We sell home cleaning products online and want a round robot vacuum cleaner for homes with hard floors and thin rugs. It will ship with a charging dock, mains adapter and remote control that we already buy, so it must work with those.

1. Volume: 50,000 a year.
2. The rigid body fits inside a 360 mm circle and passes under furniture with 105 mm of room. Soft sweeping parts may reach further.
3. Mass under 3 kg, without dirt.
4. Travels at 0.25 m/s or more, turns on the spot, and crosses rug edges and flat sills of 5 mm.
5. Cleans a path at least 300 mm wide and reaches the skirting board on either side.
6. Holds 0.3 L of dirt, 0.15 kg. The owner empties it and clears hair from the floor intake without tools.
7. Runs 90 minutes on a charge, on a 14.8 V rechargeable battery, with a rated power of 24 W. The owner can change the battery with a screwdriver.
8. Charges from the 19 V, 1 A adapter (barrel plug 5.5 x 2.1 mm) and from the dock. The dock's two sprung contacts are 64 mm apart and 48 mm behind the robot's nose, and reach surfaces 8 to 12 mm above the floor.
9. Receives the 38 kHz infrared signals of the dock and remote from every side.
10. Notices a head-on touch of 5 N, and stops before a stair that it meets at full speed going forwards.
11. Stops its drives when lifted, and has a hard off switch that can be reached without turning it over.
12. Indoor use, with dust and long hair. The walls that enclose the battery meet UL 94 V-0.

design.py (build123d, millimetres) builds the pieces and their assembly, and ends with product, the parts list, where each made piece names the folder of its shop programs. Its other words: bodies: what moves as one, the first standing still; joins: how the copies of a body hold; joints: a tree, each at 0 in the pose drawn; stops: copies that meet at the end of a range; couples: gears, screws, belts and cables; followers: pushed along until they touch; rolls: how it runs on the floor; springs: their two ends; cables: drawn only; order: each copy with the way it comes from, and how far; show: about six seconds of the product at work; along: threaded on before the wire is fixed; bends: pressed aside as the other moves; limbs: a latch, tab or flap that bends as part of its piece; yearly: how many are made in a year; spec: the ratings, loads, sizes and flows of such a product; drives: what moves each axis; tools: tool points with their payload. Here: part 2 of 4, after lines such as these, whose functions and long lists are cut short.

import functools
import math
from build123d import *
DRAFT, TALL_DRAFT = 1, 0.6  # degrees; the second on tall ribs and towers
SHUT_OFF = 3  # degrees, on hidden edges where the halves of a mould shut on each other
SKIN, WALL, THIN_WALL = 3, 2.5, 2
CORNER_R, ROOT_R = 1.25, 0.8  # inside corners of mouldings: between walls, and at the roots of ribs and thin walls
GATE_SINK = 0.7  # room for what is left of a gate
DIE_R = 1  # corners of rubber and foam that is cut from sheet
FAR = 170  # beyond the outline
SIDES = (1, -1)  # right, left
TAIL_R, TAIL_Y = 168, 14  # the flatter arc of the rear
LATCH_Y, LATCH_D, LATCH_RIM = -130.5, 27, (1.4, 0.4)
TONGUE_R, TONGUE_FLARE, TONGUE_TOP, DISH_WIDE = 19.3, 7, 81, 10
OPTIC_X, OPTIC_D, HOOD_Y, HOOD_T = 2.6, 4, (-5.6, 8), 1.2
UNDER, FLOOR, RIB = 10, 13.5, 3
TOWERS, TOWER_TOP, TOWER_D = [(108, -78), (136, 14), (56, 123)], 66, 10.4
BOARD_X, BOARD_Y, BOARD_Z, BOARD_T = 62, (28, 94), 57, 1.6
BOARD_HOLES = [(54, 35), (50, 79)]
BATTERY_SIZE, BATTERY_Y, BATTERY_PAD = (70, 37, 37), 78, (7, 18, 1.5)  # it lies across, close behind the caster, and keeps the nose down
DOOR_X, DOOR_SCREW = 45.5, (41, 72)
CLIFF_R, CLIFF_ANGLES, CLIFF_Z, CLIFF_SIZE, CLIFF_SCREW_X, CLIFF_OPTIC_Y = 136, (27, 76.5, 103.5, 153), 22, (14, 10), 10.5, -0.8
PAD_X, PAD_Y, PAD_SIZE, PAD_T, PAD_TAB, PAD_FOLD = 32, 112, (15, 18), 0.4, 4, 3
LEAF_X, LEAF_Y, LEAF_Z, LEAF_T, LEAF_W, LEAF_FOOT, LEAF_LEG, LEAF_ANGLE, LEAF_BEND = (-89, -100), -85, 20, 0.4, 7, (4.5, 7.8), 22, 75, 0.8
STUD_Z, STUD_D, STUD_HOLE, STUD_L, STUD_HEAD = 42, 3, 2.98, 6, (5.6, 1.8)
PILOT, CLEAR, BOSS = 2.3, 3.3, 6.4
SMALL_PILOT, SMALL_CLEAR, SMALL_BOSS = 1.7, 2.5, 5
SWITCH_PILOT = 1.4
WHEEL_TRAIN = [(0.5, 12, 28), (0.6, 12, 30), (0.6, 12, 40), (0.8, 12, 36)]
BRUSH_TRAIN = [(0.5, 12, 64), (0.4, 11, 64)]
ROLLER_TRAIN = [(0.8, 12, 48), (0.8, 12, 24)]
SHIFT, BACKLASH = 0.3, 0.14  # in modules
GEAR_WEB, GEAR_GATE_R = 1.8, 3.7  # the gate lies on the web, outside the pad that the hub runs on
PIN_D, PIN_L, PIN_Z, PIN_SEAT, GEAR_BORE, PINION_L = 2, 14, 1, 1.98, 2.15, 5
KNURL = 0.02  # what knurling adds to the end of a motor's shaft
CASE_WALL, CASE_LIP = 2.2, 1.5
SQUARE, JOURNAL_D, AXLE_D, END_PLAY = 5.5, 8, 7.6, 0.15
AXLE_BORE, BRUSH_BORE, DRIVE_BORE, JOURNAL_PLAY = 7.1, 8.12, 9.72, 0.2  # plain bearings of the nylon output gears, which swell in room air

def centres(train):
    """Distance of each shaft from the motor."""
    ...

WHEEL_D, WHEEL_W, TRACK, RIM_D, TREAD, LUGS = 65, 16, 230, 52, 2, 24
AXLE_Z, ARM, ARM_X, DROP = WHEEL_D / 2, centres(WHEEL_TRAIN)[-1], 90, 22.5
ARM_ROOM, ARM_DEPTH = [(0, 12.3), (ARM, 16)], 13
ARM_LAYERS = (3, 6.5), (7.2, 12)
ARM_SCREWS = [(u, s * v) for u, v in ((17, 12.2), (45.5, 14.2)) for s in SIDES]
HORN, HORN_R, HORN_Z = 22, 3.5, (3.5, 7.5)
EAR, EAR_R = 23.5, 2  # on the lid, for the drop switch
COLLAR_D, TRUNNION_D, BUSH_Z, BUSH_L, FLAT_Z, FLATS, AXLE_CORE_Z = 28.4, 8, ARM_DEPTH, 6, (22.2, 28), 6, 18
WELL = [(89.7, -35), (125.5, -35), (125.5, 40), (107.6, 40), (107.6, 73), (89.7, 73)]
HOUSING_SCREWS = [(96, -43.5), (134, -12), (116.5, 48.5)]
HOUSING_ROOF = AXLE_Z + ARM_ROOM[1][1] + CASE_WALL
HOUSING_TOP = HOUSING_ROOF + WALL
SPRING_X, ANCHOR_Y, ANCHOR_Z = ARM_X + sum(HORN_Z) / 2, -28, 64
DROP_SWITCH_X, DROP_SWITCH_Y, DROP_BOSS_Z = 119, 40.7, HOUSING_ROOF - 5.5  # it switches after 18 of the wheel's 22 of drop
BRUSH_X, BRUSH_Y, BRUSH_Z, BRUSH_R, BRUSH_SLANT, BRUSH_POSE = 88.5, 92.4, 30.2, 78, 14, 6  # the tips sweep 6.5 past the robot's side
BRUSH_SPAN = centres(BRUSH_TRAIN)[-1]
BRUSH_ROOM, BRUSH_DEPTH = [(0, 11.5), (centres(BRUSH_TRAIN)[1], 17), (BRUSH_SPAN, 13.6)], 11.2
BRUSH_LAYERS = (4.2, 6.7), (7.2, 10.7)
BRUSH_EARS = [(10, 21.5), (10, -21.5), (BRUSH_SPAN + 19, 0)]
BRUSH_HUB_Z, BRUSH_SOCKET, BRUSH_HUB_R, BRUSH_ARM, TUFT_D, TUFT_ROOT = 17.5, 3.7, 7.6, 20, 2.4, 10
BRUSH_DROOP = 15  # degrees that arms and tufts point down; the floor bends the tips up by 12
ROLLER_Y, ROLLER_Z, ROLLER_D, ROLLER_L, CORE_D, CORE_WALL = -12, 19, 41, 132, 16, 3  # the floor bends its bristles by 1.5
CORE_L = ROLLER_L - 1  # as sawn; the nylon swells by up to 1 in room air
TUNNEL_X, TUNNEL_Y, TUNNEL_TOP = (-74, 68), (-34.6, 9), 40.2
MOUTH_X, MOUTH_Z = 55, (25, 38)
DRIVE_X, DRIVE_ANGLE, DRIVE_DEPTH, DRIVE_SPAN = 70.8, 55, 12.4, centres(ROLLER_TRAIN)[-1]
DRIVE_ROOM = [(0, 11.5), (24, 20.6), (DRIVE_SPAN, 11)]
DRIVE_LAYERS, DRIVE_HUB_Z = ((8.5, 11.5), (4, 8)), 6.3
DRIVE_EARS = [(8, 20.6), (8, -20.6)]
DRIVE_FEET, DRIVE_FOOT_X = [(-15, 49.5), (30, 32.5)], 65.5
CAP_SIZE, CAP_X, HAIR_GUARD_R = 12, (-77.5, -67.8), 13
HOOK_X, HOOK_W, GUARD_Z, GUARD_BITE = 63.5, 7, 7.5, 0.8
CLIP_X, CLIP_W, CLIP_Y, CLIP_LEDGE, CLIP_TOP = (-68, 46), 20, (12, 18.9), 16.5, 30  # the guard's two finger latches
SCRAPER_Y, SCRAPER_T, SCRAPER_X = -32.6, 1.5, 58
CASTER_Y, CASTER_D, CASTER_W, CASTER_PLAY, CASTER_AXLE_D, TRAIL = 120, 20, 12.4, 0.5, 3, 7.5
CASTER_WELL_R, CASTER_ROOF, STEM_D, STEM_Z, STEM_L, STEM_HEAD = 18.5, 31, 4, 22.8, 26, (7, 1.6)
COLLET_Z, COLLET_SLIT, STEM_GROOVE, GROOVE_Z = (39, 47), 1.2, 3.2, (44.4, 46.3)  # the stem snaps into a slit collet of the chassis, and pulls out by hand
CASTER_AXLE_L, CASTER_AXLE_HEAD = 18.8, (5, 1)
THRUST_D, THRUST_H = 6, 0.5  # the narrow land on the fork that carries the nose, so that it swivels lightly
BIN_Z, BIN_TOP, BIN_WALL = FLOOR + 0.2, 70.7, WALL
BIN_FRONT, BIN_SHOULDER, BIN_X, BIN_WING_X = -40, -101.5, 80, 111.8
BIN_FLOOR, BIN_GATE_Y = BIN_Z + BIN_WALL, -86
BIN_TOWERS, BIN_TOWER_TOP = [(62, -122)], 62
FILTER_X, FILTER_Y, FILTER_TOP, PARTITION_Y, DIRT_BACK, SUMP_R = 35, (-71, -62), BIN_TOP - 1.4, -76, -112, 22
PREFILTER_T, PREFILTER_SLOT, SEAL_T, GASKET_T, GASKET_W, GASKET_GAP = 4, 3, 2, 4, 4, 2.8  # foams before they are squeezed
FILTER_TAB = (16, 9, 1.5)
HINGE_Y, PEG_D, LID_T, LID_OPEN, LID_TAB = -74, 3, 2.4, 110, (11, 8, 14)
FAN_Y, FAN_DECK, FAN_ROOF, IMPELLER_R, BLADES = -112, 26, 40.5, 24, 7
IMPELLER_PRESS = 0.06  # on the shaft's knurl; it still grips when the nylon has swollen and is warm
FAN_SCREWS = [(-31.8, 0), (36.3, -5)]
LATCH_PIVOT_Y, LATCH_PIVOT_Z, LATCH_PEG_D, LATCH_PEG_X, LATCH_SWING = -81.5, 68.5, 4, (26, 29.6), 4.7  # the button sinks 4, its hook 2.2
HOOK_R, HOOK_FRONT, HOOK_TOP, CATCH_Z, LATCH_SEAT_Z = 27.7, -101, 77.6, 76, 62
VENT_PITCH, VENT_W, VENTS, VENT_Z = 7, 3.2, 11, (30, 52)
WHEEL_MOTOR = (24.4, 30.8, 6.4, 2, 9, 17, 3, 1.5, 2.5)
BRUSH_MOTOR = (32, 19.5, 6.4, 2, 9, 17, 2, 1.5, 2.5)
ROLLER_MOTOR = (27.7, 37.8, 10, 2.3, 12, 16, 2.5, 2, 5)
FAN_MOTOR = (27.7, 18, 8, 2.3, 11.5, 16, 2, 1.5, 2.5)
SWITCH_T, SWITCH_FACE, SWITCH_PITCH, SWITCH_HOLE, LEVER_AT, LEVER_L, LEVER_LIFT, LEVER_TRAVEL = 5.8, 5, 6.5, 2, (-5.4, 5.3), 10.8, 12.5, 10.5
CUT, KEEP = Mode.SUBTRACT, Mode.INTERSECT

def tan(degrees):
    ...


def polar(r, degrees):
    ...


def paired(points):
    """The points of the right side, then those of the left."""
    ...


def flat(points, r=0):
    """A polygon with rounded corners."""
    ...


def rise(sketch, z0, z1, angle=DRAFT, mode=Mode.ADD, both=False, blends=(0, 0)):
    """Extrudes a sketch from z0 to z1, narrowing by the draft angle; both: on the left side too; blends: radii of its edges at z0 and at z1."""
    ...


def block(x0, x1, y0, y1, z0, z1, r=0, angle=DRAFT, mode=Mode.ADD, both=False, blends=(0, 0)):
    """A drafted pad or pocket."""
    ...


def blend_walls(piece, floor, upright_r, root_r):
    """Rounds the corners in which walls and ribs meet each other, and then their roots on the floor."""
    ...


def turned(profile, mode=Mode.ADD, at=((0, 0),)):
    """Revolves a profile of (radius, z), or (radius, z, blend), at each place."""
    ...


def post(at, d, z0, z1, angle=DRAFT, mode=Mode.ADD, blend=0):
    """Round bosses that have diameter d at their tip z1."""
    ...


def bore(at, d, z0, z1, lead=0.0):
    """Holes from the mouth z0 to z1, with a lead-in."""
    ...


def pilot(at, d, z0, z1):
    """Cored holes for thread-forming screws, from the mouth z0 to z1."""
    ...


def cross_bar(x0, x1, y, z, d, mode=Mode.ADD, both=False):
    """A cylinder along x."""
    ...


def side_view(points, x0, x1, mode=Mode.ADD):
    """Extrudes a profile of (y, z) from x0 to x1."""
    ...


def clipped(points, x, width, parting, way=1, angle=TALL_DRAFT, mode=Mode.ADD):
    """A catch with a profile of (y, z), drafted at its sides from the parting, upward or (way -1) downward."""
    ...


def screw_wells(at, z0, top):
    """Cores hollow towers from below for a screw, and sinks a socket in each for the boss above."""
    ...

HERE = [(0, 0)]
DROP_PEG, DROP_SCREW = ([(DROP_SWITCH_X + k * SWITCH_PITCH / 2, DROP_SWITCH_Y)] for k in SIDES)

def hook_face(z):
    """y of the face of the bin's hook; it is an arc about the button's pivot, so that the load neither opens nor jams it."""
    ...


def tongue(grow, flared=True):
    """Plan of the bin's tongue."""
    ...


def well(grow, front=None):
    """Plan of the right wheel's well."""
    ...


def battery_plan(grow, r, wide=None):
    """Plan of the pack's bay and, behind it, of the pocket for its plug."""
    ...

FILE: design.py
def make_battery_door():
    with BuildPart() as door:
        rise(battery_plan(2, 3, DOOR_X), 0, THIN_WALL)
        bore(paired([DOOR_SCREW]), CLEAR, 0, THIN_WALL)
        with Locations(*[(0, BATTERY_Y + y) for y in (9, 12, 15)]):
            block(-8, 8, -0.7, 0.7, 0, 0.5, angle=20, mode=CUT)  # finger grip
    return door.part


def make_battery_pad():
    w, l, t = BATTERY_PAD
    with BuildPart() as pad:
        block(-w / 2, w / 2, -l / 2, l / 2, 0, t, DIE_R, 0)
    return pad.part


CLIFF_DEEP, CLIFF_WINDOW = CLIFF_Z - UNDER - 0.2, 1.3
BAFFLE_X, BAFFLE_Y, BAFFLE_TOP = CLIFF_SIZE[0] / 2 - 1.3, (1.3 - CLIFF_SIZE[1] / 2, CLIFF_OPTIC_Y + OPTIC_D / 2 + 1), -0.6


def make_cliff_lens():
    """A clear cup in the floor; its board is the lid, and the baffle's blade parts its window. z = 0 is the rim."""
    w, l = (v / 2 for v in CLIFF_SIZE)
    with BuildPart() as lens:
        block(-w, w, -l, l, -CLIFF_DEEP, 0, 1.4, -TALL_DRAFT)
        block(0, CLIFF_SCREW_X + 3, -3.5, 3.5, 0, -1.6, 1.4, 0)
        block(-w - 3.4, 0, -2.5, 2.5, 0, -1.6, 1.4, 0)
        block(-w + 1.2, w - 1.2, -l + 1.2, l - 1.2, 0, CLIFF_WINDOW - CLIFF_DEEP, 0.6, TALL_DRAFT, CUT)
        block(-0.6, 0.6, BAFFLE_Y[0] + 0.1, BAFFLE_Y[1], -CLIFF_DEEP, CLIFF_WINDOW - CLIFF_DEEP, angle=0, mode=CUT)
        bore([(CLIFF_SCREW_X, 0)], SMALL_CLEAR, 0, -1.6)
        post([(-w - 1.5, 0)], 1.8, 0, 2, 0)
    return lens.part


def make_cliff_baffle():
    """Black; parted down to the outside of the window. z = 0 lies under the board."""
    (back, front), low = BAFFLE_Y, CLIFF_WINDOW - CLIFF_DEEP
    with BuildPart() as baffle:
        block(-BAFFLE_X, BAFFLE_X, back, front, BAFFLE_TOP, low, 0.6, TALL_DRAFT)
        block(-0.5, 0.5, back + 0.2, front - 0.15, low, -CLIFF_DEEP, angle=0)
        block(-1.5, 1.5, back + 0.1, back + 1.1, BAFFLE_TOP, -0.05)  # the board holds it down here, clear of its solder joints
        post(paired([(OPTIC_X, CLIFF_OPTIC_Y)]), OPTIC_D - 0.2, BAFFLE_TOP, low, TALL_DRAFT, CUT)
    return baffle.part


def make_charging_pad(folded=True):
    """z = 0 lies on the chassis; the tabs go through the floor and are folded over."""
    (w, l), t, high, fold = (v / 2 for v in PAD_SIZE), PAD_T, FLOOR - UNDER, PAD_FOLD
    top = high + t if folded else high + t + fold - t - (2 - math.pi / 2) * 1.5 * t
    outer = [(l + t - fold if folded else l, top), (l + t, top), (l + t, -t)]
    inner = [(l, 0), (l, high), (l + t - fold, high)] if folded else [(l, 0)]
    with BuildPart() as pad:
        with BuildSketch(Plane.YZ) as section:
            Polygon((0, 0), (0, -t), *outer[::-1], *inner[::-1], align=None)
            fillet([v for v in section.vertices() if abs(v.X - l - t) < 0.01 and (folded or v.Y < 0)], 2 * t)
            fillet([v for v in section.vertices() if abs(v.X - l) < 0.01 and min(abs(v.Y), abs(v.Y - high)) < 0.01], t)
            mirror(about=Plane.YZ)
        extrude(amount=PAD_TAB / 2, both=True)
        block(-w, w, -l + 1, l - 1, 0, -t, 1.5, 0)
    return pad.part


def make_contact_leaf():
    """Feeds the fan; drawn as it sits. x runs from its screw toward the bin; its wire is soldered to the tail before it is fitted."""
    back, ahead = LEAF_FOOT
    with BuildPart() as leaf:
        with BuildSketch(Plane.XZ):
            with BuildLine():
                foot = Line((-back, LEAF_T / 2), (ahead, LEAF_T / 2))
                bend = JernArc(foot @ 1, foot % 1, LEAF_BEND + LEAF_T / 2, LEAF_ANGLE)
                PolarLine(bend @ 1, LEAF_LEG, LEAF_ANGLE)
            trace(line_width=LEAF_T)
        extrude(amount=LEAF_W / 2, both=True)
        bore(HERE, SMALL_CLEAR, 1, -1)
    return leaf.part


# ---------------------------------------------------------------- caster


def make_caster_fork():
    """z is the swivel; the roller trails toward -y."""
    r, low, gap = CASTER_WELL_R - 1, CASTER_D + 1.2, CASTER_W / 2 + CASTER_PLAY
    with BuildPart() as fork:
        block(gap, gap + 2.8, -TRAIL - 7, TRAIL + 5, low + 1, 5.5, angle=TALL_DRAFT, both=True)
        side_view([(-r, 5), (-TRAIL - 4, 5), (-r, 22)], -r, r, CUT)
        side_view([(r, 5), (-TRAIL + 3, 5), (r, 25)], -r, r, CUT)
        post(HERE, 2 * r, low, low + 2.4, 0)
        post(HERE, 8.6, low + 1, CASTER_ROOF - THRUST_H)
        post(HERE, THRUST_D, CASTER_ROOF - THRUST_H, CASTER_ROOF, 60)
        bore(HERE, STEM_D - 0.02, STEM_Z, CASTER_ROOF, 0.3)
        bore(HERE, STEM_HEAD[0] + 0.2, low, STEM_Z)
        cross_bar(-r, r, -TRAIL, CASTER_D / 2, CASTER_AXLE_D - 0.06, CUT)
    return fork.part


def make_caster_roller():
    r, w = CASTER_D / 2, CASTER_W / 2
    with BuildPart() as roller:
        with BuildSketch(Plane.XZ):
            with BuildLine():
                for s in SIDES:
                    RadiusArc((r, 0), (r - 1.6, s * w), -s * 16)
                    Polyline((r - 1.6, s * w), (r - 3.2, s * w), (r - 3.5, s), (3.7, s), (3.5, s * w), (1.6, s * w))
                Line((1.6, w), (1.6, -w))
            make_face()
        revolve()
    return roller.part


def headed(d, length, head):
    """Profile of a cold-headed pin with a chamfered end; z = 0 lies under its head."""
    r, head_r, high = d / 2, head[0] / 2, head[1]
    return [(0, -length), (r - 0.3, -length), (r, 0.6 - length), (r, 0), (head_r, 0), (head_r, high - 0.4), (head_r - 0.4, high), (0, high)]


def make_caster_axle():
    """Knurled under its head, where the fork's cheek grips it."""
    with BuildPart() as axle:
        turned(headed(CASTER_AXLE_D, CASTER_AXLE_L, CASTER_AXLE_HEAD))
    return axle.part


def make_caster_stem():
    """Pressed up through the fork as far as its head, under which it is knurled."""
    z0, z1 = (STEM_Z - z for z in GROOVE_Z)
    with BuildPart() as stem:
        turned(headed(STEM_D, STEM_L, STEM_HEAD))
        turned([(STEM_GROOVE / 2, z0), (STEM_D, z0), (STEM_D, z1), (STEM_GROOVE / 2, z1)], CUT)
    return stem.part


# ---------------------------------------------------------------- gears and gear cases


def teeth(module, count, shift, phase=0.0):
    """Involute teeth, 20 degrees; the first is centred on x, turned by phase of a pitch."""
    pitch_r = module * count / 2
    base, tip, root = pitch_r * math.cos(math.radians(20)), pitch_r + module * (1 + shift), pitch_r - module * (1.25 - shift)

    def half(r):
        pressure = math.acos(base / max(r, base))
        return math.degrees((math.pi / 2 + 2 * shift * tan(20) - BACKLASH / 2) / count + tan(20) - math.radians(20) - math.tan(pressure) + pressure)

    start = max(base, root)
    radii, edges = (start, (start + tip) / 2, tip), []
    for k in range(count):
        a, b = (k + phase) * 360 / count, (k + 1 + phase) * 360 / count
        up, down = [polar(r, a - half(r)) for r in radii], [polar(r, a + half(r)) for r in radii[::-1]]
        floor = [polar(root, a + half(root)), polar(root, b - half(root))]
        gap = [down[-1], *floor, polar(start, b - half(start))] if root < base else floor
        edges += [Edge.make_three_point_arc(*up), Edge.make_line(up[-1], down[0]), Edge.make_three_point_arc(*down),
                  *(Edge.make_line(p, q) for p, q in zip(gap, gap[1:]))]
    with BuildSketch() as outline:
        add(Face(Wire(edges)))
    return outline.sketch


def pinion_teeth(stage, z0, z1):
    rise(teeth(stage[0], stage[1], SHIFT), z0, z1, 0)


def wheel_teeth(stage, z0, z1, hub_r=None):
    """A wheel with a gap toward its pinion at -x; a web is left between its rim and hub_r."""
    rise(teeth(stage[0], stage[2], -SHIFT, 0.5), z0, z1, 0)
    if hub_r:
        rim, web = stage[0] * (stage[2] / 2 - 1.55) - 1.6, z1 - math.copysign(GEAR_WEB, z1 - z0)
        turned([(hub_r, z0), (rim, z0), (rim - 0.1, web), (hub_r + 0.1, web)], CUT)


def cluster(first, second, wheel, pinion, ends, hub_r=None):
    """Wheel of one stage and pinion of the next, with hubs that keep them in their layers."""
    up = pinion[1] > wheel[1]
    wheel_teeth(first, *(wheel if up else wheel[::-1]), hub_r)
    pinion_teeth(second, *((wheel[1], pinion[1]) if up else (pinion[0], wheel[0])))
    post(HERE, 4, *ends, 0)
    bore(HERE, GEAR_BORE, *ends)


def motor_pinion(stage, shaft, lead=0.0):
    pinion_teeth(stage, 0, PINION_L)
    bore(HERE, shaft, 0, PINION_L, lead)


def make_motor_pinion():
    with BuildPart() as pinion:
        motor_pinion(WHEEL_TRAIN[0], WHEEL_MOTOR[3], 0.3)
    return pinion.part


def make_roller_pinion():
    with BuildPart() as pinion:
        motor_pinion(ROLLER_TRAIN[0], ROLLER_MOTOR[3])
    return pinion.part


ARM_ENDS = (ARM_LAYERS[0][0] - 0.3, ARM_LAYERS[1][1] + 0.3)


def make_first_gear():
    with BuildPart() as gear:
        cluster(*WHEEL_TRAIN[0:2], *ARM_LAYERS, ARM_ENDS, 2.6)
    return gear.part


def make_second_gear():
    with BuildPart() as gear:
        cluster(*WHEEL_TRAIN[1:3], (ARM_LAYERS[1][0], ARM_LAYERS[1][1] - 1), ARM_LAYERS[0], ARM_ENDS, 3)
    return gear.part


def make_third_gear():
    with BuildPart() as gear:
        cluster(*WHEEL_TRAIN[2:4], *ARM_LAYERS, ARM_ENDS, 3)
    return gear.part


def double_d(d, flats):
    with BuildSketch() as plan:
        Circle(d / 2)
        Rectangle(flats, d + 1, mode=KEEP)
    return plan.sketch


def make_output_gear():
    """Gear and wheel axle in one: a parallel journal at each side, flats for the hub."""
    (z0, z1), r, land = ARM_LAYERS[1], (JOURNAL_D - JOURNAL_PLAY) / 2, BUSH_Z + 4
    with BuildPart() as gear:
        wheel_teeth(WHEEL_TRAIN[3], z0, z1, 4)
        post(HERE, AXLE_BORE - JOURNAL_PLAY, z0, 1, 0)
        turned([(0, z1), (r, z1), (r, land), (AXLE_D / 2, FLAT_Z[0]), (0, FLAT_Z[0])])
        post(HERE, 11, z1, BUSH_Z - 0.2)
        rise(double_d(AXLE_D, FLATS), *FLAT_Z)
        post(HERE, 3.2, 1, AXLE_CORE_Z, mode=CUT)
        pilot(HERE, PILOT, FLAT_Z[1], AXLE_CORE_Z - 1)
    return gear.part


def hull(circles, grow, turn=0):
    """Outline round a row of circles (x, r)."""
    circles = [(x, r + grow) for x, r in circles]
    leans = [90 + math.degrees(math.asin((r1 - r0) / (x1 - x0))) for (x0, r0), (x1, r1) in zip(circles, circles[1:])]

    def on(k, angle):
        return Vector(circles[k][0], 0) + Vector(*polar(circles[k][1], angle))

    with BuildSketch() as plan:
        with BuildLine():
            ThreePointArc(on(0, leans[0]), on(0, 180), on(0, -leans[0]))
            ThreePointArc(on(-1, leans[-1]), on(-1, 0), on(-1, -leans[-1]))
            for s in SIDES:
                for k, lean in enumerate(leans):
                    Line(on(k, s * lean), on(k + 1, s * lean))
                for k, (a, b) in enumerate(zip(leans, leans[1:]), 1):
                    ThreePointArc(on(k, s * a), on(k, s * (a + b) / 2), on(k, s * b))
        make_face()
    return plan.sketch.rotate(Axis.Z, turn)


def ears(points, room, z0, z1, d):
    """Screw lugs, each reaching into the case's wall."""
    for u, v in points:
        middle = (min(u, room[-1][0] + 10), v * 0.8)
        with BuildSketch(mode=Mode.PRIVATE) as plan:
            SlotCenterPoint(middle, (u, v), d)
        rise(plan.sketch, z0, z1)


def gear_case(room, depth, waist, motor, lugs=(), lug_end=0, blend=0):
    """The motor's half of a gear case: a cup, widest at its waist, with a tongue for the lid."""
    joint = depth - CASE_LIP
    rise(hull(room, CASE_WALL), waist, 0, TALL_DRAFT, blends=(0, blend))
    if waist < joint:
        rise(hull(room, CASE_WALL), waist, joint)
    if lugs:
        ears(lugs, room, waist, lug_end, SMALL_BOSS + 0.6)
    rise(hull(room, 1.05), joint, depth - 0.1, 0)
    rise(hull(room, 0), depth, THIN_WALL, mode=CUT, blends=(0, ROOT_R))
    bore(HERE, motor[2] + 0.1, 0, THIN_WALL)
    bore([(0, s * motor[5] / 2) for s in SIDES], motor[6] + 0.3, 0, THIN_WALL)


def gear_lid(room, depth, lugs=()):
    """Its skirt laps the case's tongue and keeps the grease in."""
    joint = depth - CASE_LIP
    rise(hull(room, CASE_WALL - 0.05), joint, depth + THIN_WALL)
    if lugs:
        ears(lugs, room, joint, joint + THIN_WALL, SMALL_BOSS + 0.6)
        bore(lugs, SMALL_CLEAR, joint, depth + THIN_WALL)
    rise(hull(room, 1.15), joint, depth, 0, CUT)


ARM_PINS = [(x, 0) for x in centres(WHEEL_TRAIN)[1:-1]]


def make_wheel_gear_case():
    """It is also the suspension arm, and is symmetric, so that it serves both sides: the upper horn takes the spring, the lower is the stop."""
    axle = [(ARM, 0)]
    with BuildPart() as case:
        with BuildSketch(mode=Mode.PRIVATE) as horns:
            SlotCenterToCenter(2 * HORN, 2 * HORN_R, rotation=90)
        for z in HORN_Z:
            rise(horns.sketch, sum(HORN_Z) / 2, z)
        gear_case(ARM_ROOM, ARM_DEPTH, sum(HORN_Z) / 2, WHEEL_MOTOR, blend=THIN_WALL)
        bore([(0, s * HORN) for s in SIDES], 2.4, *HORN_Z)
        r = WHEEL_MOTOR[0] / 2 + 0.15
        turned([(r, 0), (r, 1.8), (COLLAR_D / 2 + 0.02, 1.8), (COLLAR_D / 2 - 0.06, -5), (r + 0.1, -5)])  # inner pivot
        post(ARM_PINS, 5, 1, ARM_ENDS[0] - END_PLAY)
        bore(ARM_PINS, PIN_SEAT, ARM_ENDS[0] - END_PLAY, PIN_Z, 0.2)
        post(axle, 10.6, 1, ARM_LAYERS[1][0] - 0.2)
        bore(axle, AXLE_BORE, ARM_LAYERS[1][0] - 0.2, 0, 0.3)
        post(ARM_SCREWS, SMALL_BOSS - 0.4, 1, ARM_DEPTH - CASE_LIP, TALL_DRAFT)
        pilot(ARM_SCREWS, SMALL_PILOT, ARM_DEPTH - CASE_LIP, THIN_WALL)
    return case.part


def make_wheel_gear_lid():
    """Symmetric too; near the end of the drop its upper ear presses the drop switch."""
    axle, top, wall = [(ARM, 0)], ARM_DEPTH + THIN_WALL, WELL[3][0] - ARM_X
    with BuildPart() as lid:
        with BuildSketch(mode=Mode.PRIVATE) as ear_plan:
            SlotCenterToCenter(2 * EAR, 2 * EAR_R, rotation=90)
        rise(ear_plan.sketch, ARM_DEPTH - CASE_LIP, top)
        gear_lid(ARM_ROOM, ARM_DEPTH)
        post(ARM_PINS, 5, ARM_DEPTH + 1, ARM_ENDS[1] + END_PLAY)
        post(ARM_PINS, 4.4, top, top + 1.1)
        bore(ARM_PINS, PIN_SEAT, ARM_ENDS[1] + END_PLAY, PIN_Z + PIN_L + 0.05, 0.3)
        bore(ARM_SCREWS, SMALL_CLEAR, top, ARM_DEPTH)
        turned([(0, top), (5.5, top), (5.4, wall - 0.2), (TRUNNION_D / 2, wall - 0.2), (TRUNNION_D / 2 - 0.05, wall + 3.5), (0, wall + 3.5)])  # outer pivot
        post(HERE, 4.4, ARM_DEPTH, wall + 1.7, mode=CUT)
        post(axle, 16, top, FLAT_Z[0] - 0.2)
        turned([(11.4, top), (12.8, top), (12.7, top + 5), (11.5, top + 5)], at=axle)  # labyrinth ring against hair
        bore(axle, 11.94, BUSH_Z, BUSH_Z + BUSH_L, 0.3)  # seat of a sintered bush 8 x 12 x 6, which is pressed against the lip
        bore(axle, 9.6, BUSH_Z, FLAT_Z[0])
    return lid.part


HUB_Z = (TRACK / 2 - WHEEL_W / 2 - ARM_X, TRACK / 2 + WHEEL_W / 2 - ARM_X)


def rim_r(z):
    return RIM_D / 2 - (z - HUB_Z[0]) * tan(TALL_DRAFT)


def make_wheel_hub():
    (z0, z1), seat = HUB_Z, FLAT_Z[1] + THIN_WALL
    with BuildPart() as hub:
        turned([(rim_r(z0) - 2.4, z0), (rim_r(z0) + 1.2, z0), (rim_r(z0) + 1.2, z0 + 1.2), (rim_r(z0 + 1.2), z0 + 1.2), (rim_r(z1), z1 - 0.5),
                (rim_r(z1) - 0.5, z1), (4.4, z1), (4, seat), (0, seat), (0, FLAT_Z[0] + 0.2), (6, FLAT_Z[0] + 0.2),
                (6.2, z1 - 2.2), (rim_r(z1) - 2.5, z1 - 2.2)])
        with PolarLocations(0, 6):
            block(5.5, RIM_D / 2 - 1.5, -0.7, 0.7, z1 - 1, FLAT_Z[0] + 2)
        blend_walls(hub, z1 - 2.2, 1.1, ROOT_R)
        with PolarLocations(0, 12):
            block(RIM_D / 2 - 1, RIM_D / 2 + 0.5, -0.6, 0.6, z0 + 1, z1 - 1.5, angle=TALL_DRAFT)  # ribs that key the tyre
        rise(double_d(AXLE_D, FLATS), *FLAT_Z, mode=CUT)  # tapered flats, drawn home by the screw
        block(-1.1, 1.1, -3.6, 3.6, FLAT_Z[1], FLAT_Z[1] + GATE_SINK - 0.1, 0.6, mode=CUT)  # clears the axle's gate
        bore(HERE, CLEAR, seat, FLAT_Z[1])
    return hub.part


def make_tyre():
    """Two rows of lugs, staggered; it is stretched onto the rim."""
    z0, z1, r = HUB_Z[0] + 1.2, HUB_Z[1], WHEEL_D / 2
    middle = (z0 + z1) / 2
    with BuildPart() as tyre:
        with BuildSketch(mode=Mode.PRIVATE) as row:
            Circle(r - TREAD)
            with PolarLocations(r - TREAD, LUGS):
                Rectangle(2 * TREAD - 0.16, 4.6)
        rise(row.sketch, middle, z1)
        rise(row.sketch.rotate(Axis.Z, 180 / LUGS), middle, z0)
        turned([(0, z0), (rim_r(z0) - 1, z0), (rim_r(z1) - 1, z1), (0, z1)], CUT)
    return tyre.part


def hood(grow):
    """The housing's arch over the right wheel."""
    with BuildPart() as arch:
        block(WELL[3][0] - 2 - grow, WELL[1][0] - 0.3 + grow, -50, 50, HOUSING_ROOF - 3 + grow, 80)
        cross_bar(ARM_X, FAR, 2, AXLE_Z, WHEEL_D + 6 + 2 * grow, KEEP)
        fillet(arch.edges().group_by(Axis.Z)[-1], CORNER_R + grow)
    return arch.part


def make_right_wheel_housing():
    roof, wall = HOUSING_TOP, SKIN + 0.2
    with BuildPart() as housing:
        rise(well(wall), AXLE_Z, roof, TALL_DRAFT, blends=(0, CORNER_R))
        add(hood(SKIN))
        with BuildSketch(Plane.XY.offset(AXLE_Z)):
            for (x, y), (i, j) in zip(HOUSING_SCREWS, ((0, 1), (-1, 0), (-1, 0))):
                SlotCenterPoint((x + 3 * i, y + 3 * j), (x, y), 8)
        extrude(amount=WALL)
        rise(well(0.2), AXLE_Z, HOUSING_ROOF, TALL_DRAFT, CUT, blends=(0, CORNER_R))
        add(hood(0), mode=CUT)
        cross_bar(ARM_X - 6, ARM_X, ARM, AXLE_Z, COLLAR_D + 0.3, CUT)
        cross_bar(WELL[3][0] - 1, WELL[3][0] + 4, ARM, AXLE_Z, TRUNNION_D + 0.3, CUT)
        bore(HOUSING_SCREWS, CLEAR, AXLE_Z, AXLE_Z + WALL)
        x0, x1, x2, y1, y2 = SPRING_X - 4.5, SPRING_X + 4.5, ARM_X + ARM_DEPTH + THIN_WALL + 0.7, ARM - polar(EAR, DROP)[1] - EAR_R - 1, ARM + HORN_R + 1
        rise(flat([(x0, 5), (x1, 5), (x1, y1), (x2, y1), (x2, y2), (x0, y2)], 1), HOUSING_ROOF - 1, roof + 1, 0, CUT)  # slot for spring, horn and ear
        block(SPRING_X - 1.5, SPRING_X + 1.5, ANCHOR_Y - 8, ANCHOR_Y, roof - 1, ANCHOR_Z + 4)
        block(SPRING_X - 3, SPRING_X + 3, ANCHOR_Y - 5.2, ANCHOR_Y - 3.4, ANCHOR_Z - 1, ANCHOR_Z + 5, angle=-DRAFT, mode=CUT)  # notch for the spring's hook
        # Seat of the drop switch
        post(DROP_PEG, SWITCH_HOLE - 0.1, HOUSING_ROOF + 1, roof + 3, 0)
        post(DROP_SCREW, SMALL_BOSS - 1, HOUSING_ROOF + 1, DROP_BOSS_Z)
        pilot(DROP_SCREW, SWITCH_PILOT + 0.05, roof, DROP_BOSS_Z + 1.2)
    return housing.part


def make_left_wheel_housing():
    with BuildPart() as housing:
        add(make_right_wheel_housing())
        mirror(about=Plane.YZ, mode=Mode.REPLACE)
    return housing.part


# ---------------------------------------------------------------- side brushes

BRUSH_PIN, BRUSH_OUT = [(centres(BRUSH_TRAIN)[1], 0)], [(BRUSH_SPAN, 0)]

def make_brush_gear_case():
    with BuildPart() as case:
        gear_case(BRUSH_ROOM, BRUSH_DEPTH, BRUSH_DEPTH - CASE_LIP, BRUSH_MOTOR, BRUSH_EARS, BRUSH_DEPTH - CASE_LIP - THIN_WALL, THIN_WALL)
        bore(BRUSH_EARS, SMALL_CLEAR, 0, BRUSH_DEPTH)
        post(BRUSH_PIN, 5, 1, BRUSH_LAYERS[0][0] - 0.4)
        bore(BRUSH_PIN, PIN_SEAT, BRUSH_LAYERS[0][0] - 0.4, PIN_Z, 0.3)
        post([(BRUSH_SPAN + 3.8, 0)], 3.6, 1, BRUSH_LAYERS[1][0] - 0.1)  # thrust pad, clear of the cluster's wheel
    return case.part


def make_brush_gear_lid():
    with BuildPart() as lid:
        gear_lid(BRUSH_ROOM, BRUSH_DEPTH, BRUSH_EARS)
        post(BRUSH_PIN, 4.4, BRUSH_DEPTH + 1, BRUSH_DEPTH + 3)
        bore(BRUSH_PIN, PIN_D + 0.05, BRUSH_DEPTH, PIN_Z + PIN_L - 1.95, 0.2)
        post(BRUSH_OUT, 12, BRUSH_DEPTH + 1, BRUSH_HUB_Z - 0.3)
        bore(BRUSH_OUT, BRUSH_BORE, BRUSH_DEPTH, BRUSH_HUB_Z, 0.3)
    return lid.part


def make_brush_cluster_gear():
    with BuildPart() as gear:
        wheel_teeth(BRUSH_TRAIN[0], *BRUSH_LAYERS[0])
        pinion_teeth(BRUSH_TRAIN[1], BRUSH_LAYERS[0][1], BRUSH_DEPTH - 0.2)
        post(HERE, 4, BRUSH_LAYERS[0][0] - 0.3, BRUSH_LAYERS[0][1], 0)
        bore(HERE, GEAR_BORE, 0, BRUSH_DEPTH)
    return gear.part


def square(size):
    return flat([(i * size / 2, j * size / 2) for i, j in ((-1, -1), (1, -1), (1, 1), (-1, 1))], 0.6)


def make_brush_output_gear():
    z0, z1 = BRUSH_LAYERS[1]
    with BuildPart() as gear:
        wheel_teeth(BRUSH_TRAIN[1], z0, z1, 4.6)
        post(HERE, 11, z1, BRUSH_DEPTH - 0.1, 0)
        post(HERE, BRUSH_BORE - JOURNAL_PLAY, z1, BRUSH_HUB_Z, 0)
        rise(square(SQUARE), BRUSH_HUB_Z, BRUSH_HUB_Z + BRUSH_SOCKET, TALL_DRAFT)
        pilot(HERE, SMALL_PILOT, BRUSH_HUB_Z + BRUSH_SOCKET, z0 + GATE_SINK + 1.5)
        post(HERE, 3, z0, z0 + GATE_SINK, 30, CUT)
    return gear.part


HUB_SEAT = BRUSH_HUB_Z + BRUSH_SOCKET + 1.6
ARM_END_Z = HUB_SEAT + (BRUSH_ARM - BRUSH_HUB_R) * tan(BRUSH_DROOP)
ARM_TIPS = [Location((0, 0, 0), (0, 0, turn)) * Location((BRUSH_ARM, 0, ARM_END_Z), (180, 0, 0)) for turn in (0, 180)]
DROOPED = Location((0, 0, 0), (0, BRUSH_DROOP, 0))


def tuft_roots(places, end, mode=Mode.ADD):
    """Straight bundles that slope down through each place, each with the knob into which its bristles are fused."""
    with Locations(*[p * DROOPED for p in places]):
        cross_bar(-TUFT_ROOT, end, 0, 0, TUFT_D, mode)
        cross_bar(-TUFT_ROOT, 1.5 - TUFT_ROOT, 0, 0, TUFT_D + 0.4, mode)


def make_side_brush_hub():
    """z points down as in its gear case; its arms slope toward the floor, and are moulded over the roots of the tufts."""
    z0, seat = BRUSH_HUB_Z, HUB_SEAT
    with BuildPart() as hub:
        for x, z in ((-BRUSH_ARM, ARM_END_Z), (-BRUSH_HUB_R, seat), (BRUSH_HUB_R, seat), (BRUSH_ARM, ARM_END_Z)):
            with BuildSketch(Plane.YZ.offset(x)):
                Polygon((2.6, z), (2.3, z + 2.3), (-2.3, z + 2.3), (-2.6, z), (-2.3, z - 2.3), (2.3, z - 2.3), align=None)
        loft(ruled=True)
        turned([(0, z0), (7, z0), (BRUSH_HUB_R - 0.08, seat - 1.5), (BRUSH_HUB_R - 0.05, seat), (7, seat + 2.4), (0, seat + 2.4)])
        rise(square(SQUARE - 0.15), z0, z0 + BRUSH_SOCKET, TALL_DRAFT, CUT)
        post(HERE, 5.4, seat + 2.4, seat, 3, CUT)
        bore(HERE, SMALL_CLEAR, seat, z0)
        tuft_roots(ARM_TIPS, 2, CUT)
    return hub.part


def make_bristle_tuft():
    """A straight bundle, drawn as the floor bends and spreads it. z is up; the origin is the end of the hub's arm."""
    floor, long = ARM_END_Z - BRUSH_Z, BRUSH_R - BRUSH_ARM
    with BuildPart() as tuft:
        with BuildSketch(Plane(DROOPED * Plane.YZ.offset(1).location)):
            Circle(TUFT_D / 2)
        for x, high, w, h in ((10, 1.9, 1.6, 1.1), (25, 1, 2.6, 0.9), (long, 0.72, 4.5, 0.7)):
            with BuildSketch(Plane.YZ.offset(x)):
                with Locations((0, floor + high)):
                    Ellipse(w, h)
        loft(ruled=True)
        tuft_roots([Location()], 1)
    return tuft.part


# ---------------------------------------------------------------- roller

DRIVE_PIN, DRIVE_OUT = [(centres(ROLLER_TRAIN)[1], 0)], [(DRIVE_SPAN, 0)]
DRIVE_MOTOR = tuple(a + b for a, b in zip((ROLLER_Y, ROLLER_Z), polar(DRIVE_SPAN, DRIVE_ANGLE)))
DRIVE_TURN = Location((0, 0, 0), (0, 0, 180 + DRIVE_ANGLE))


def make_roller_gear_case():
    """Seen from the right side: x is forward, y up, the origin on the motor."""
    joint = DRIVE_DEPTH - CASE_LIP
    with BuildPart() as cup:
        gear_case(DRIVE_ROOM, DRIVE_DEPTH, THIN_WALL, ROLLER_MOTOR, DRIVE_EARS, joint)
        pilot(DRIVE_EARS, SMALL_PILOT, joint, 4)
        post(DRIVE_PIN, 5, 1, DRIVE_LAYERS[1][0] - 0.3 - END_PLAY)
        bore(DRIVE_PIN, PIN_SEAT, DRIVE_LAYERS[1][0] - 0.3 - END_PLAY, PIN_Z + 0.3, 0.3)
        post(DRIVE_OUT, 12.6, 1, DRIVE_HUB_Z - END_PLAY)  # the roller gear's bearing reaches in under its teeth
        bore(DRIVE_OUT, DRIVE_BORE, DRIVE_HUB_Z - END_PLAY, 0, 0.3)
    with BuildPart() as case:
        with Locations(DRIVE_TURN):
            add(cup.part)
        feet = [(y - DRIVE_MOTOR[0], z - DRIVE_MOTOR[1]) for y, z in DRIVE_FEET]
        block(7, feet[1][0] + 4.5, feet[1][1], feet[1][1] + 7, 0, THIN_WALL, angle=0)
        for x, y in feet:
            block(x - 4.5, x + 4.5, y, y + 2.2, THIN_WALL, DRIVE_FOOT_X - DRIVE_X - 4, angle=TALL_DRAFT)
            with Locations((x, y + 1, DRIVE_FOOT_X - DRIVE_X)):
                Cylinder(CLEAR / 2, 4, rotation=(90, 0, 0), mode=CUT)
    return case.part


def make_roller_gear_lid():
    with BuildPart() as lid:
        gear_lid(DRIVE_ROOM, DRIVE_DEPTH, DRIVE_EARS)
        post(DRIVE_PIN, 5, DRIVE_DEPTH + 1, DRIVE_LAYERS[0][1] + 0.3 + END_PLAY)
        bore(DRIVE_PIN, PIN_D + 0.05, DRIVE_LAYERS[0][1] + 0.3 + END_PLAY, DRIVE_DEPTH + 1, 0.3)
        block(DRIVE_SPAN + 6.1, DRIVE_SPAN + 8.7, -2, 2, DRIVE_DEPTH + 1, DRIVE_LAYERS[1][1], 0.5)  # thrust pad of the roller gear, clear of the cluster's wheel
    return lid.part


def make_roller_cluster_gear():
    with BuildPart() as gear:
        cluster(*ROLLER_TRAIN, *DRIVE_LAYERS, (DRIVE_LAYERS[1][0] - 0.3, DRIVE_LAYERS[0][1] + 0.3), 3)
    return gear.part


def make_roller_gear():
    """A cup: its hub runs in the case's bearing, right under the teeth, and takes the roller's square peg."""
    z0, face = DRIVE_LAYERS[1][0], DRIVE_LAYERS[1][1] - 0.1
    with BuildPart() as gear:
        wheel_teeth(ROLLER_TRAIN[1], z0, face - 0.2)
        post(HERE, 16.4, DRIVE_HUB_Z, face, 0)
        post(HERE, 13.4, z0, DRIVE_HUB_Z, mode=CUT)
        post(HERE, DRIVE_BORE - JOURNAL_PLAY, DRIVE_HUB_Z, 0.2, 0)
        rise(square(SQUARE + 0.08), 0.2, face, TALL_DRAFT, CUT)
    return gear.part


def make_roller_core():
    with BuildPart() as core:
        with BuildSketch():
            Circle(CORE_D / 2)
            Circle(CORE_D / 2 - CORE_WALL, mode=CUT)
        extrude(amount=CORE_L / 2, both=True)
    return core.part


def make_roller_bristles():
    # Nylon bristles in a steel channel that is wound onto the core; drawn as four solid rows on a sleeve, flat where the floor bends them
    with BuildSketch() as section:
        Circle(CORE_D / 2 + 0.8)
        with PolarLocations(ROLLER_D / 4 + 2, 4):
            Rectangle(ROLLER_D / 2 - 4.06, 1.8)
    with BuildPart() as bristles:
        add(Solid.extrude_linear_with_rotation(section.face(), (0, 0, 0), (0, 0, ROLLER_L - 4), 90).moved(Location((0, 0, 2 - ROLLER_L / 2))))
        bore(HERE, CORE_D - 0.4, -ROLLER_L, ROLLER_L)
        with Locations(Location((0, 0, 0), (0, 0, 90 - DRIVE_ANGLE))):
            block(ROLLER_Z, ROLLER_D, -ROLLER_D, ROLLER_D, -ROLLER_L, ROLLER_L, angle=0, mode=CUT)
    return bristles.part


def make_roller_end():
    """Plug, hair guard, journal and square peg; z = 0 is the end of the core, to which it is spin-welded."""
    r, neck = CORE_D / 2 - CORE_WALL, DRIVE_X + 0.2 - ROLLER_L / 2
    with BuildPart() as end:
        turned([(r - 1.7, -9), (r - 0.4, -9), (r - 0.05, -8.4), (r, 0), (HAIR_GUARD_R, 0), (HAIR_GUARD_R, 1.5), (JOURNAL_D / 2, 1.5), (JOURNAL_D / 2, neck),
                (0, neck), (0, neck - 1), (1.2, neck - 1), (1.4, -0.4), (r - 1.9, -0.4)])
        rise(square(SQUARE), neck, neck + 4.5, TALL_DRAFT)
        post(HERE, 2, 0, neck + 3, mode=CUT)
    return end.part


def make_roller_end_cap():
    long = CAP_X[1] - CAP_X[0]
    with BuildPart() as cap:
        rise(square(CAP_SIZE), 0, long, TALL_DRAFT)
        bore(HERE, JOURNAL_D + 0.2, 0, long - 1.6, 0.4)
    return cap.part


HOOK_Y = TUNNEL_Y[0] + 0.15  # the tunnel's rear wall, at the height of its windows


def make_roller_guard():
    """Two square hooks hang in the tunnel's rear wall, and two folded latches on ledges in front, one of each by the end cap.
    Fingers push the latches' tabs back and swing it down, which draws the hooks out."""
    catch, ledge, (leg, edge), top, w = MOUTH_Z[0] + 0.1, CLIP_LEDGE + 0.1, CLIP_Y, CLIP_TOP, HOOK_W / 2
    hook = [(0.35, GUARD_Z), (2.05, GUARD_Z), (1.5, catch + 2.8), (0.4, catch + 2.8), (-GUARD_BITE, catch + 0.5), (-GUARD_BITE, catch), (0.15, catch)]
    latch = [(leg, GUARD_Z), (leg + 0.4, top - 1.5), (leg + 1.6, top), (leg + 4.2, top), (leg + 5.4, top - 1.5), (edge - 0.5, ledge + 3.4),
             (edge + GUARD_BITE, ledge + 0.5), (edge + GUARD_BITE, ledge), (edge - 0.15, ledge), (edge - 0.3, GUARD_Z - 1), (edge - 1.8, GUARD_Z - 1),
             (edge - 2, ledge), (leg + 3.9, top - 2), (leg + 3.4, top - 1.5), (leg + 2.4, top - 1.5), (leg + 1.9, top - 2), (leg + 1.5, GUARD_Z)]
    with BuildPart() as guard:
        block(CAP_X[0] - 7.5, DRIVE_X - 0.6, TUNNEL_Y[0] - 5.5, leg + 1.5, UNDER, GUARD_Z, 4, 20)
        block(-3, 3, TUNNEL_Y[0] - 5.5, TUNNEL_Y[0] - 3, UNDER, UNDER - 1.5)  # land for the gate
        block(-ROLLER_L / 2 - 2.2, ROLLER_L / 2 + 2.2, ROLLER_Y - 18.8, ROLLER_Y + 18.8, UNDER, GUARD_Z, 1.5, 0, CUT)
        block(HOOK_X - w - 0.5, HOOK_X + w + 0.5, HOOK_Y - 1.8, HOOK_Y + 0.6, UNDER, GUARD_Z, angle=0, mode=CUT, both=True)
        for s in SIDES:
            clipped([(HOOK_Y + v, z) for v, z in hook], s * HOOK_X, HOOK_W, UNDER, angle=SHUT_OFF)
        for x in CLIP_X:
            clipped(latch, x, CLIP_W, UNDER, angle=SHUT_OFF)
        # A saddle under the end cap, on a rib from hook to latch, and a finger behind it
        saddle = ROLLER_Z - CAP_SIZE / 2 - 0.1
        block(TUNNEL_X[0] + 0.6, TUNNEL_X[0] + 3.2, TUNNEL_Y[0] + 1, TUNNEL_Y[1] - 1, UNDER, saddle)
        for y in (ROLLER_Y - 5.9, ROLLER_Y + 3.9):
            block(CAP_X[0] - 2, CAP_X[1] - 2, y, y + 2, UNDER, saddle)
        block(CAP_X[0] - 2.4, CAP_X[0] - 0.05, ROLLER_Y - 4.5, ROLLER_Y + 4.5, UNDER - 1, ROLLER_Z + 3)
        block(-SCRAPER_X - 0.2, SCRAPER_X + 0.2, SCRAPER_Y - SCRAPER_T / 2, SCRAPER_Y + SCRAPER_T / 2, GUARD_Z, UNDER - 1, angle=0, mode=CUT)
    return guard.part


def make_scraper():
    """Its edge wipes the floor."""
    with BuildPart() as scraper:
        block(-SCRAPER_X, SCRAPER_X, 0, UNDER - 1, 0, SCRAPER_T, DIE_R, 0)
    return scraper.part


# ---------------------------------------------------------------- bin and fan


def bin_plan(inset, front=BIN_FRONT):
    right = [(BIN_WING_X - inset, -FAR), (BIN_WING_X - inset, BIN_SHOULDER - inset), (BIN_X - inset, BIN_SHOULDER - inset), (BIN_X - inset, front - inset)]
    with BuildSketch() as plan:
        Polygon(*right, *[(-x, y) for x, y in right[::-1]], align=None)
        with Locations((0, TAIL_Y)):
            Circle(TAIL_R - 0.8 - inset, mode=KEEP)
    return plan.sketch


def bin_body(inset, top):
    r = TAIL_R - 9 - 0.4 * inset
    with BuildPart() as body:
        rise(bin_plan(inset), BIN_Z + inset, top, -TALL_DRAFT)
        if not inset:
            fillet([e for e in body.edges().group_by(Axis.Z)[0] if e.center().Y > BIN_SHOULDER - 1], BIN_WALL)
        turned([(0, BIN_Z), (r - inset, BIN_Z), (r + 20 - inset, BIN_Z + 20), (r + 20, top + 1), (0, top + 1)], KEEP, [(0, TAIL_Y)])
        if inset:
            fillet(body.edges().filter_by_position(Axis.Z, BIN_FLOOR + 5, BIN_FLOOR + 10).sort_by(Axis.Y)[0], BIN_WALL)
    return body.part


def sump(grow, front):
    r = SUMP_R + grow
    with BuildSketch() as plan:
        with BuildLine():
            ThreePointArc((-r, FAN_Y), (0, FAN_Y - r), (r, FAN_Y))
            Polyline((r, FAN_Y), (r, front), (-r, front), (-r, FAN_Y))
        make_face()
    return plan.sketch


BIN_LEAN = (BIN_TOP - BIN_Z) * tan(TALL_DRAFT)
VENT_X = [(k - (VENTS - 1) / 2) * VENT_PITCH for k in range(VENTS)]
FAN_BOSSES = [(x, FAN_Y + y) for x, y in FAN_SCREWS]


def make_bin():
    """behind the filter a sump leads under the fan, which blows out through the rear vents."""
    root, x, back, front, rib, side = BIN_FLOOR - 1, FILTER_X, FILTER_Y[0], FILTER_Y[1] + PREFILTER_SLOT, 2.6, BIN_X - BIN_WALL - tan(TALL_DRAFT)
    with BuildPart() as tray:
        add(bin_body(0, BIN_TOP))
        add(bin_body(BIN_WALL, BIN_TOP + 1), mode=CUT)
        walls = [(0, PARTITION_Y - rib), (x, PARTITION_Y - rib), (x, BIN_SHOULDER - 1), (x + 12, DIRT_BACK - rib), (side + rib, DIRT_BACK - rib),
                 (side + rib, BIN_SHOULDER - 1), (side, BIN_SHOULDER - 1), (side, DIRT_BACK), (x + 13.1, DIRT_BACK), (x + rib, BIN_SHOULDER),
                 (x + rib, front + rib), (x - 3, front + rib), (x - 3, front), (x, front), (x, back), (x - 3, back), (x - 3, PARTITION_Y), (0, PARTITION_Y)]
        rise(flat(walls[1:-1] + [(-u, v) for u, v in walls[-2:0:-1]]), root, BIN_TOP, TALL_DRAFT)
        rise(sump(THIN_WALL, PARTITION_Y - 1), root, FAN_DECK)
        post(FAN_BOSSES, BOSS, root, FAN_DECK)
        post(paired(BIN_TOWERS), TOWER_D, root, BIN_TOWER_TOP + 1.5, TALL_DRAFT)
        block(*LATCH_PEG_X, LATCH_PIVOT_Y - 4.6, PARTITION_Y - 1.3, root, BIN_TOP, angle=TALL_DRAFT, both=True)  # ribs that carry the button's pivot
        rise(sump(0, PARTITION_Y + 2), BIN_FLOOR, BIN_TOP + 1, -TALL_DRAFT, CUT)
        blend_walls(tray, BIN_FLOOR, ROOT_R + 0.1, ROOT_R)
        block(-6, 6, BIN_FRONT, BIN_FRONT + BIN_LEAN + 0.8, BIN_TOP, BIN_TOP - 10, angle=TALL_DRAFT)  # nib for the lid's catch
        pilot(FAN_BOSSES, PILOT, FAN_DECK, BIN_FLOOR)
        screw_wells(paired(BIN_TOWERS), BIN_Z, BIN_TOWER_TOP)
        cross_bar(-FAR, FAR, HINGE_Y, BIN_TOP, PEG_D + 0.3, CUT)
        cross_bar(-x - 4, x + 4, HINGE_Y, BIN_TOP, 2 * LID_T + 0.4, CUT)
        r = LATCH_PEG_D / 2 + 0.08
        cross_bar(*LATCH_PEG_X, LATCH_PIVOT_Y, LATCH_PIVOT_Z, 2 * r, CUT, True)
        block(*LATCH_PEG_X, LATCH_PIVOT_Y - r, LATCH_PIVOT_Y + r, LATCH_PIVOT_Z, BIN_TOP, angle=-DRAFT, mode=CUT, both=True)
        block(-MOUTH_X, MOUTH_X, BIN_FRONT - 5, BIN_FRONT + 2, *MOUTH_Z, angle=0, mode=CUT)
        with Locations(*[(u, 0) for u in VENT_X]):
            block(-VENT_W / 2, VENT_W / 2, -FAR, -143, *VENT_Z, angle=0, mode=CUT)
        with Locations(*[(u, BIN_SHOULDER - 1, STUD_Z) for u in LEAF_X]):
            Cylinder(STUD_HOLE / 2, 6, rotation=(90, 0, 0), mode=CUT)
    return tray.part


def tongue_body(inset, z0):
    top = TONGUE_TOP - inset
    with BuildPart() as body:
        rise(tongue(-0.1 - inset, not inset), z0, top + 1)
        turned([(0, z0), (TAIL_R - 0.2 - inset, z0), (TAIL_R - 0.4 - inset, top + 1), (0, top + 1)], KEEP, [(0, TAIL_Y)])
        turned([(0, z0 - 1), (164, z0 - 1), (164, top - 9), (144, top), (0, top)], KEEP)
    return body.part


def make_bin_top():
    top, latch, knuckle = BIN_TOP + SKIN, [(0, LATCH_Y)], BIN_X - BIN_WALL + BIN_LEAN
    with BuildPart() as cover:
        rise(bin_plan(-BIN_LEAN, HINGE_Y + 3), BIN_TOP, top)
        edge = HINGE_Y - LID_T - 0.2  # bevelled; it stops the open lid
        side_view([(edge, BIN_TOP), (0, BIN_TOP), (0, top), (edge - SKIN * tan(LID_OPEN - 90), top)], -knuckle, knuckle, CUT)
        add(tongue_body(0, BIN_TOP + 0.5))
        add(tongue_body(THIN_WALL, BIN_TOP - 2), mode=CUT)
        bore(latch, LATCH_D + 0.9, BIN_TOP, TONGUE_TOP + 1)
        block(-5.5, 5.5, hook_face(BIN_TOP) - 0.4, HOOK_FRONT + 0.4, BIN_TOP, top, angle=0, mode=CUT)
        block(-SUMP_R - 0.45, SUMP_R + 0.45, PARTITION_Y - 2.9, edge, BIN_TOP,
              FAN_DECK + THIN_WALL + 0.1, angle=TALL_DRAFT)  # closes the partition over the fan's deck
        post(paired(BIN_TOWERS), BOSS, BIN_TOP, BIN_TOWER_TOP)
        pilot(paired(BIN_TOWERS), PILOT, BIN_TOWER_TOP, BIN_TOP)
        cross_bar(-FAR, FAR, HINGE_Y, BIN_TOP, PEG_D + 0.3, CUT)
    return cover.part


LID_CATCH_Y = BIN_FRONT + BIN_LEAN


def lid_catch(profile):
    """A profile of (distance from the bin's front, depth under the lid)."""
    clipped([(LID_CATCH_Y + v, BIN_TOP - z) for v, z in profile], 0, LID_TAB[0], BIN_TOP, -1, SHUT_OFF)


def make_bin_lid():
    """Its catch flares into a tab; a fingertip that lifts it bends the catch off its nib."""
    x, top, y, (wide, out, deep) = BIN_X + BIN_LEAN, BIN_TOP + LID_T, LID_CATCH_Y, LID_TAB
    knuckle = x - BIN_WALL - 0.3
    with BuildPart() as lid:
        right = [(knuckle, HINGE_Y), (knuckle, HINGE_Y + 4.6), (x, HINGE_Y + 4.6), (x, y), (9, y), (9, y + 2.4)]
        rise(flat(right + [(-u, v) for u, v in right[::-1]]), BIN_TOP, top, 0)
        cross_bar(-knuckle, knuckle, HINGE_Y, BIN_TOP, 2 * LID_T)
        cross_bar(-x + 0.2, x - 0.2, HINGE_Y, BIN_TOP, PEG_D)
        block(-knuckle, knuckle, y - BIN_WALL - 1.8, y - BIN_WALL - 0.3, BIN_TOP, BIN_TOP - 2, angle=8)  # sealing lip
        block(-wide / 2 - 0.5, wide / 2 + 0.5, y - 0.5, y + 1.15, BIN_TOP, top, angle=0, mode=CUT)
        lid_catch([(1.15, 0), (2.4, 0), (2.5, 10.4), (out, deep - 1.6), (out, deep), (out - 1, deep), (1.4, 12.7), (0.2, 10.8), (0.2, 10.3), (1.05, 10)])
    return lid.part


def make_bin_button():
    """A lever on two pegs: pressed anywhere, the button draws its hook from behind the rib of the top cover."""
    r, (rim, dish), pivot, axis, x = LATCH_D / 2, LATCH_RIM, LATCH_PIVOT_Y - LATCH_Y, LATCH_PIVOT_Z, LATCH_PEG_X[0] + 0.35
    back, front = hook_face(axis) - LATCH_Y, HOOK_FRONT - LATCH_Y
    with BuildSketch() as plan:
        Circle(r + 1)
        Polygon((r, 0), (x, pivot - 5), (x, pivot), (-x, pivot), (-x, pivot - 5), (-r, 0), align=None)
        Polygon((15, front + 4), (18, pivot - 5), (-18, pivot - 5), (-15, front + 4), align=None, mode=CUT)
    with BuildPart() as button:
        for z in (axis + 1.9, axis - 1.5):
            rise(plan.sketch, axis, z)
        cross_bar(-LATCH_PEG_X[1], LATCH_PEG_X[1], pivot, axis, LATCH_PEG_D)
        turned([(0, axis), (r + 0.07, axis), (r - 0.09, TONGUE_TOP - 0.5), (r - 0.5, TONGUE_TOP), (r - rim, TONGUE_TOP), (r - rim - dish, TONGUE_TOP - dish),
                (0, TONGUE_TOP - dish)])
        post(HERE, LATCH_D - 3.8, axis - 2, TONGUE_TOP - THIN_WALL, mode=CUT, blend=ROOT_R)
        post(HERE, 4.2, TONGUE_TOP - 1, LATCH_SEAT_Z + 8 + (pivot + 2.1) * tan(LATCH_SWING))
        block(-8, 8, back + 1, front, axis, BIN_TOP)  # stops under the bin's top
        face = [(hook_face(z) - LATCH_Y, z) for z in (HOOK_TOP, CATCH_Z, CATCH_Z - 3, axis)]
        clipped([(front, axis), (front - 0.1, HOOK_TOP - 3.4), (face[0][0] + 0.8, HOOK_TOP), *face], 0, 10, axis)
        block(-3, 3, back + 2.6, front - 2, axis - 2, CATCH_Z - 2.5, mode=CUT)
    return button.part


def scroll(grow, end):
    """Plan of the fan's volute; it widens clockwise to the outlet at the rear."""
    near, far = IMPELLER_R + 3 + grow, IMPELLER_R + 7.5 + grow
    lip = 15.5 - grow
    start = (lip, 1.5 - math.sqrt(near ** 2 - lip ** 2))
    with BuildSketch() as plan:
        with BuildLine():
            ThreePointArc(start, (-near, 1.5), (0, 1.5 + near))
            RadiusArc((0, 1.5 + near), (far, -3), far)
            Polyline((far, -3), (far, end), (lip, end), start)
        make_face()
        if not grow:
            fillet(plan.vertices().sort_by_distance((*start, 0))[0], 1)  # the cut-off
    return plan.sketch


def make_fan_housing():
    top, front = FAN_DECK + THIN_WALL, PARTITION_Y - FAN_Y
    with BuildPart() as housing:
        rise(scroll(THIN_WALL + 0.4, -28), FAN_DECK, FAN_ROOF)
        right = [(SUMP_R + 3, 0), (SUMP_R + 3, front - 2.7), (SUMP_R - 0.05, front - 2.7), (SUMP_R - 0.05, front - 0.2)]
        rise(flat(right + [(-u, v) for u, v in right[::-1]]), FAN_DECK, top, 0)
        post(FAN_SCREWS, BOSS, FAN_DECK, FAN_ROOF)
        rise(scroll(0, -32), top, FAN_ROOF + 1, -DRAFT, CUT, blends=(THIN_WALL / 2, 0))
        bore(HERE, 25, FAN_DECK, top, 1)
        post(FAN_SCREWS, CLEAR - 0.2, FAN_ROOF, FAN_DECK, mode=CUT)
    return housing.part


def make_fan_lid():
    top, seat = FAN_ROOF + THIN_WALL, [(0, LATCH_Y - FAN_Y)]
    with BuildPart() as lid:
        rise(scroll(THIN_WALL, -28), FAN_ROOF, top, 0)
        post(FAN_SCREWS, BOSS + 1, FAN_ROOF, top, 0)
        post(seat, 7.4, top, LATCH_SEAT_Z, TALL_DRAFT)  # seat of the button's spring
        post(seat, 4.2, LATCH_SEAT_Z, LATCH_SEAT_Z + 8)
        post(seat, 3.8, FAN_ROOF, LATCH_SEAT_Z - 1.8, TALL_DRAFT, CUT)
        bore(HERE, FAN_MOTOR[2] + 0.1, top, FAN_ROOF)
        bore(paired([(FAN_MOTOR[5] / 2, 0)]), FAN_MOTOR[6] + 0.3, top, FAN_ROOF)
        bore(FAN_SCREWS, CLEAR, top, FAN_ROOF)
    return lid.part


def make_impeller():
    """Backward-curved blades hang from the back plate."""
    low, plate = FAN_DECK + THIN_WALL + 0.6, FAN_ROOF - 3.8
    with BuildSketch() as blade:
        SlotArc(Edge.make_three_point_arc(polar(11.5, 0), polar(17.5, 30), polar(IMPELLER_R - 1, 52)), 1.3)
    with BuildPart() as impeller:
        post(HERE, 2 * IMPELLER_R, plate, plate + 1.5, 0)
        with PolarLocations(0, BLADES):
            rise(blade.sketch, plate, low, TALL_DRAFT)
        post(HERE, 5.6, plate, low + 2.4, 8)
        bore(HERE, FAN_MOTOR[3] + KNURL - IMPELLER_PRESS, plate + 1.5, low, 0.3)
    return impeller.part


def make_filter():
    """A pleated panel in a frame that tapers with its slot; its pull tab reaches over the prefilter."""
    (back, front), top = FILTER_Y, FILTER_TOP
    middle, pleats = (back + front) / 2, 24
    with BuildPart() as cartridge:
        block(-FILTER_X + 0.3, FILTER_X - 0.3, back + 0.05, front - 0.05, BIN_FLOOR, top, 1, -TALL_DRAFT, blends=(0.9, 0))
        block(-FILTER_X + 3, FILTER_X - 3, back - 2, front + 2, BIN_FLOOR + 2, top - 2, angle=0, mode=CUT)
        fold = [((k / pleats - 0.5) * 2 * (FILTER_X - 2), middle + 3 * (-1) ** k) for k in range(pleats + 1)]
        rise(flat([(x, y + 0.6) for x, y in fold] + [(x, y - 0.6) for x, y in fold[::-1]]), BIN_FLOOR + 1, top - 1, 0)
        block(-FILTER_TAB[0] / 2, FILTER_TAB[0] / 2, front - 2, front + FILTER_TAB[1], top, top - FILTER_TAB[2], 1.5, 0)
    return cartridge.part


def make_prefilter():
    """Open-cell foam ahead of the filter, which it presses onto its seat; y is up."""
    with BuildPart() as pad:
        block(-FILTER_X, FILTER_X, 0, FILTER_TOP - FILTER_TAB[2] - 0.1 - BIN_FLOOR, 0, PREFILTER_T, DIE_R, 0)
    return pad.part


def make_filter_seal():
    """Closed-cell foam under the lid; it keeps the dust from passing over the filter."""
    with BuildPart() as strip:
        block(-FILTER_X, FILTER_X, *FILTER_Y, 0, SEAL_T, DIE_R, 0)
    return strip.part


def make_inlet_gasket():
    """Soft open-cell polyurethane, 4 kPa at its 30 % of squeeze: it pushes on the latch with 4 N."""
    w, h = MOUTH_X + 0.5, (MOUTH_Z[1] - MOUTH_Z[0]) / 2 + 0.5
    with BuildPart() as gasket:
        block(-w - GASKET_W, w + GASKET_W, -h - GASKET_W, h + GASKET_W, 0, GASKET_T, DIE_R, 0)
        block(-w, w, -h, h, 0, GASKET_T, DIE_R, 0, CUT)
    return gasket.part


def make_inlet_flap():
    """Glued along its top edge; the air stream lifts it, and it keeps the dirt in when the bin is out."""
    h = (MOUTH_Z[1] - MOUTH_Z[0]) / 2
    with BuildPart() as flap:
        block(-MOUTH_X - 2, MOUTH_X + 2, -h - 1.5, h + 7, 0, 0.5, DIE_R, 0)
    return flap.part


# ---------------------------------------------------------------- circuit boards (bare)


def board(x0, x1, y0, y1, holes, thickness=BOARD_T, r=1.5):
    block(x0, x1, y0, y1, 0, thickness, r, 0)
    for x, y, d in holes:
        bore([(x, y)], d, 0, thickness)


MAIN_BOARD = (-BOARD_X, BOARD_X, *BOARD_Y, [(x, y, 3.2) for x, y in paired(BOARD_HOLES)])
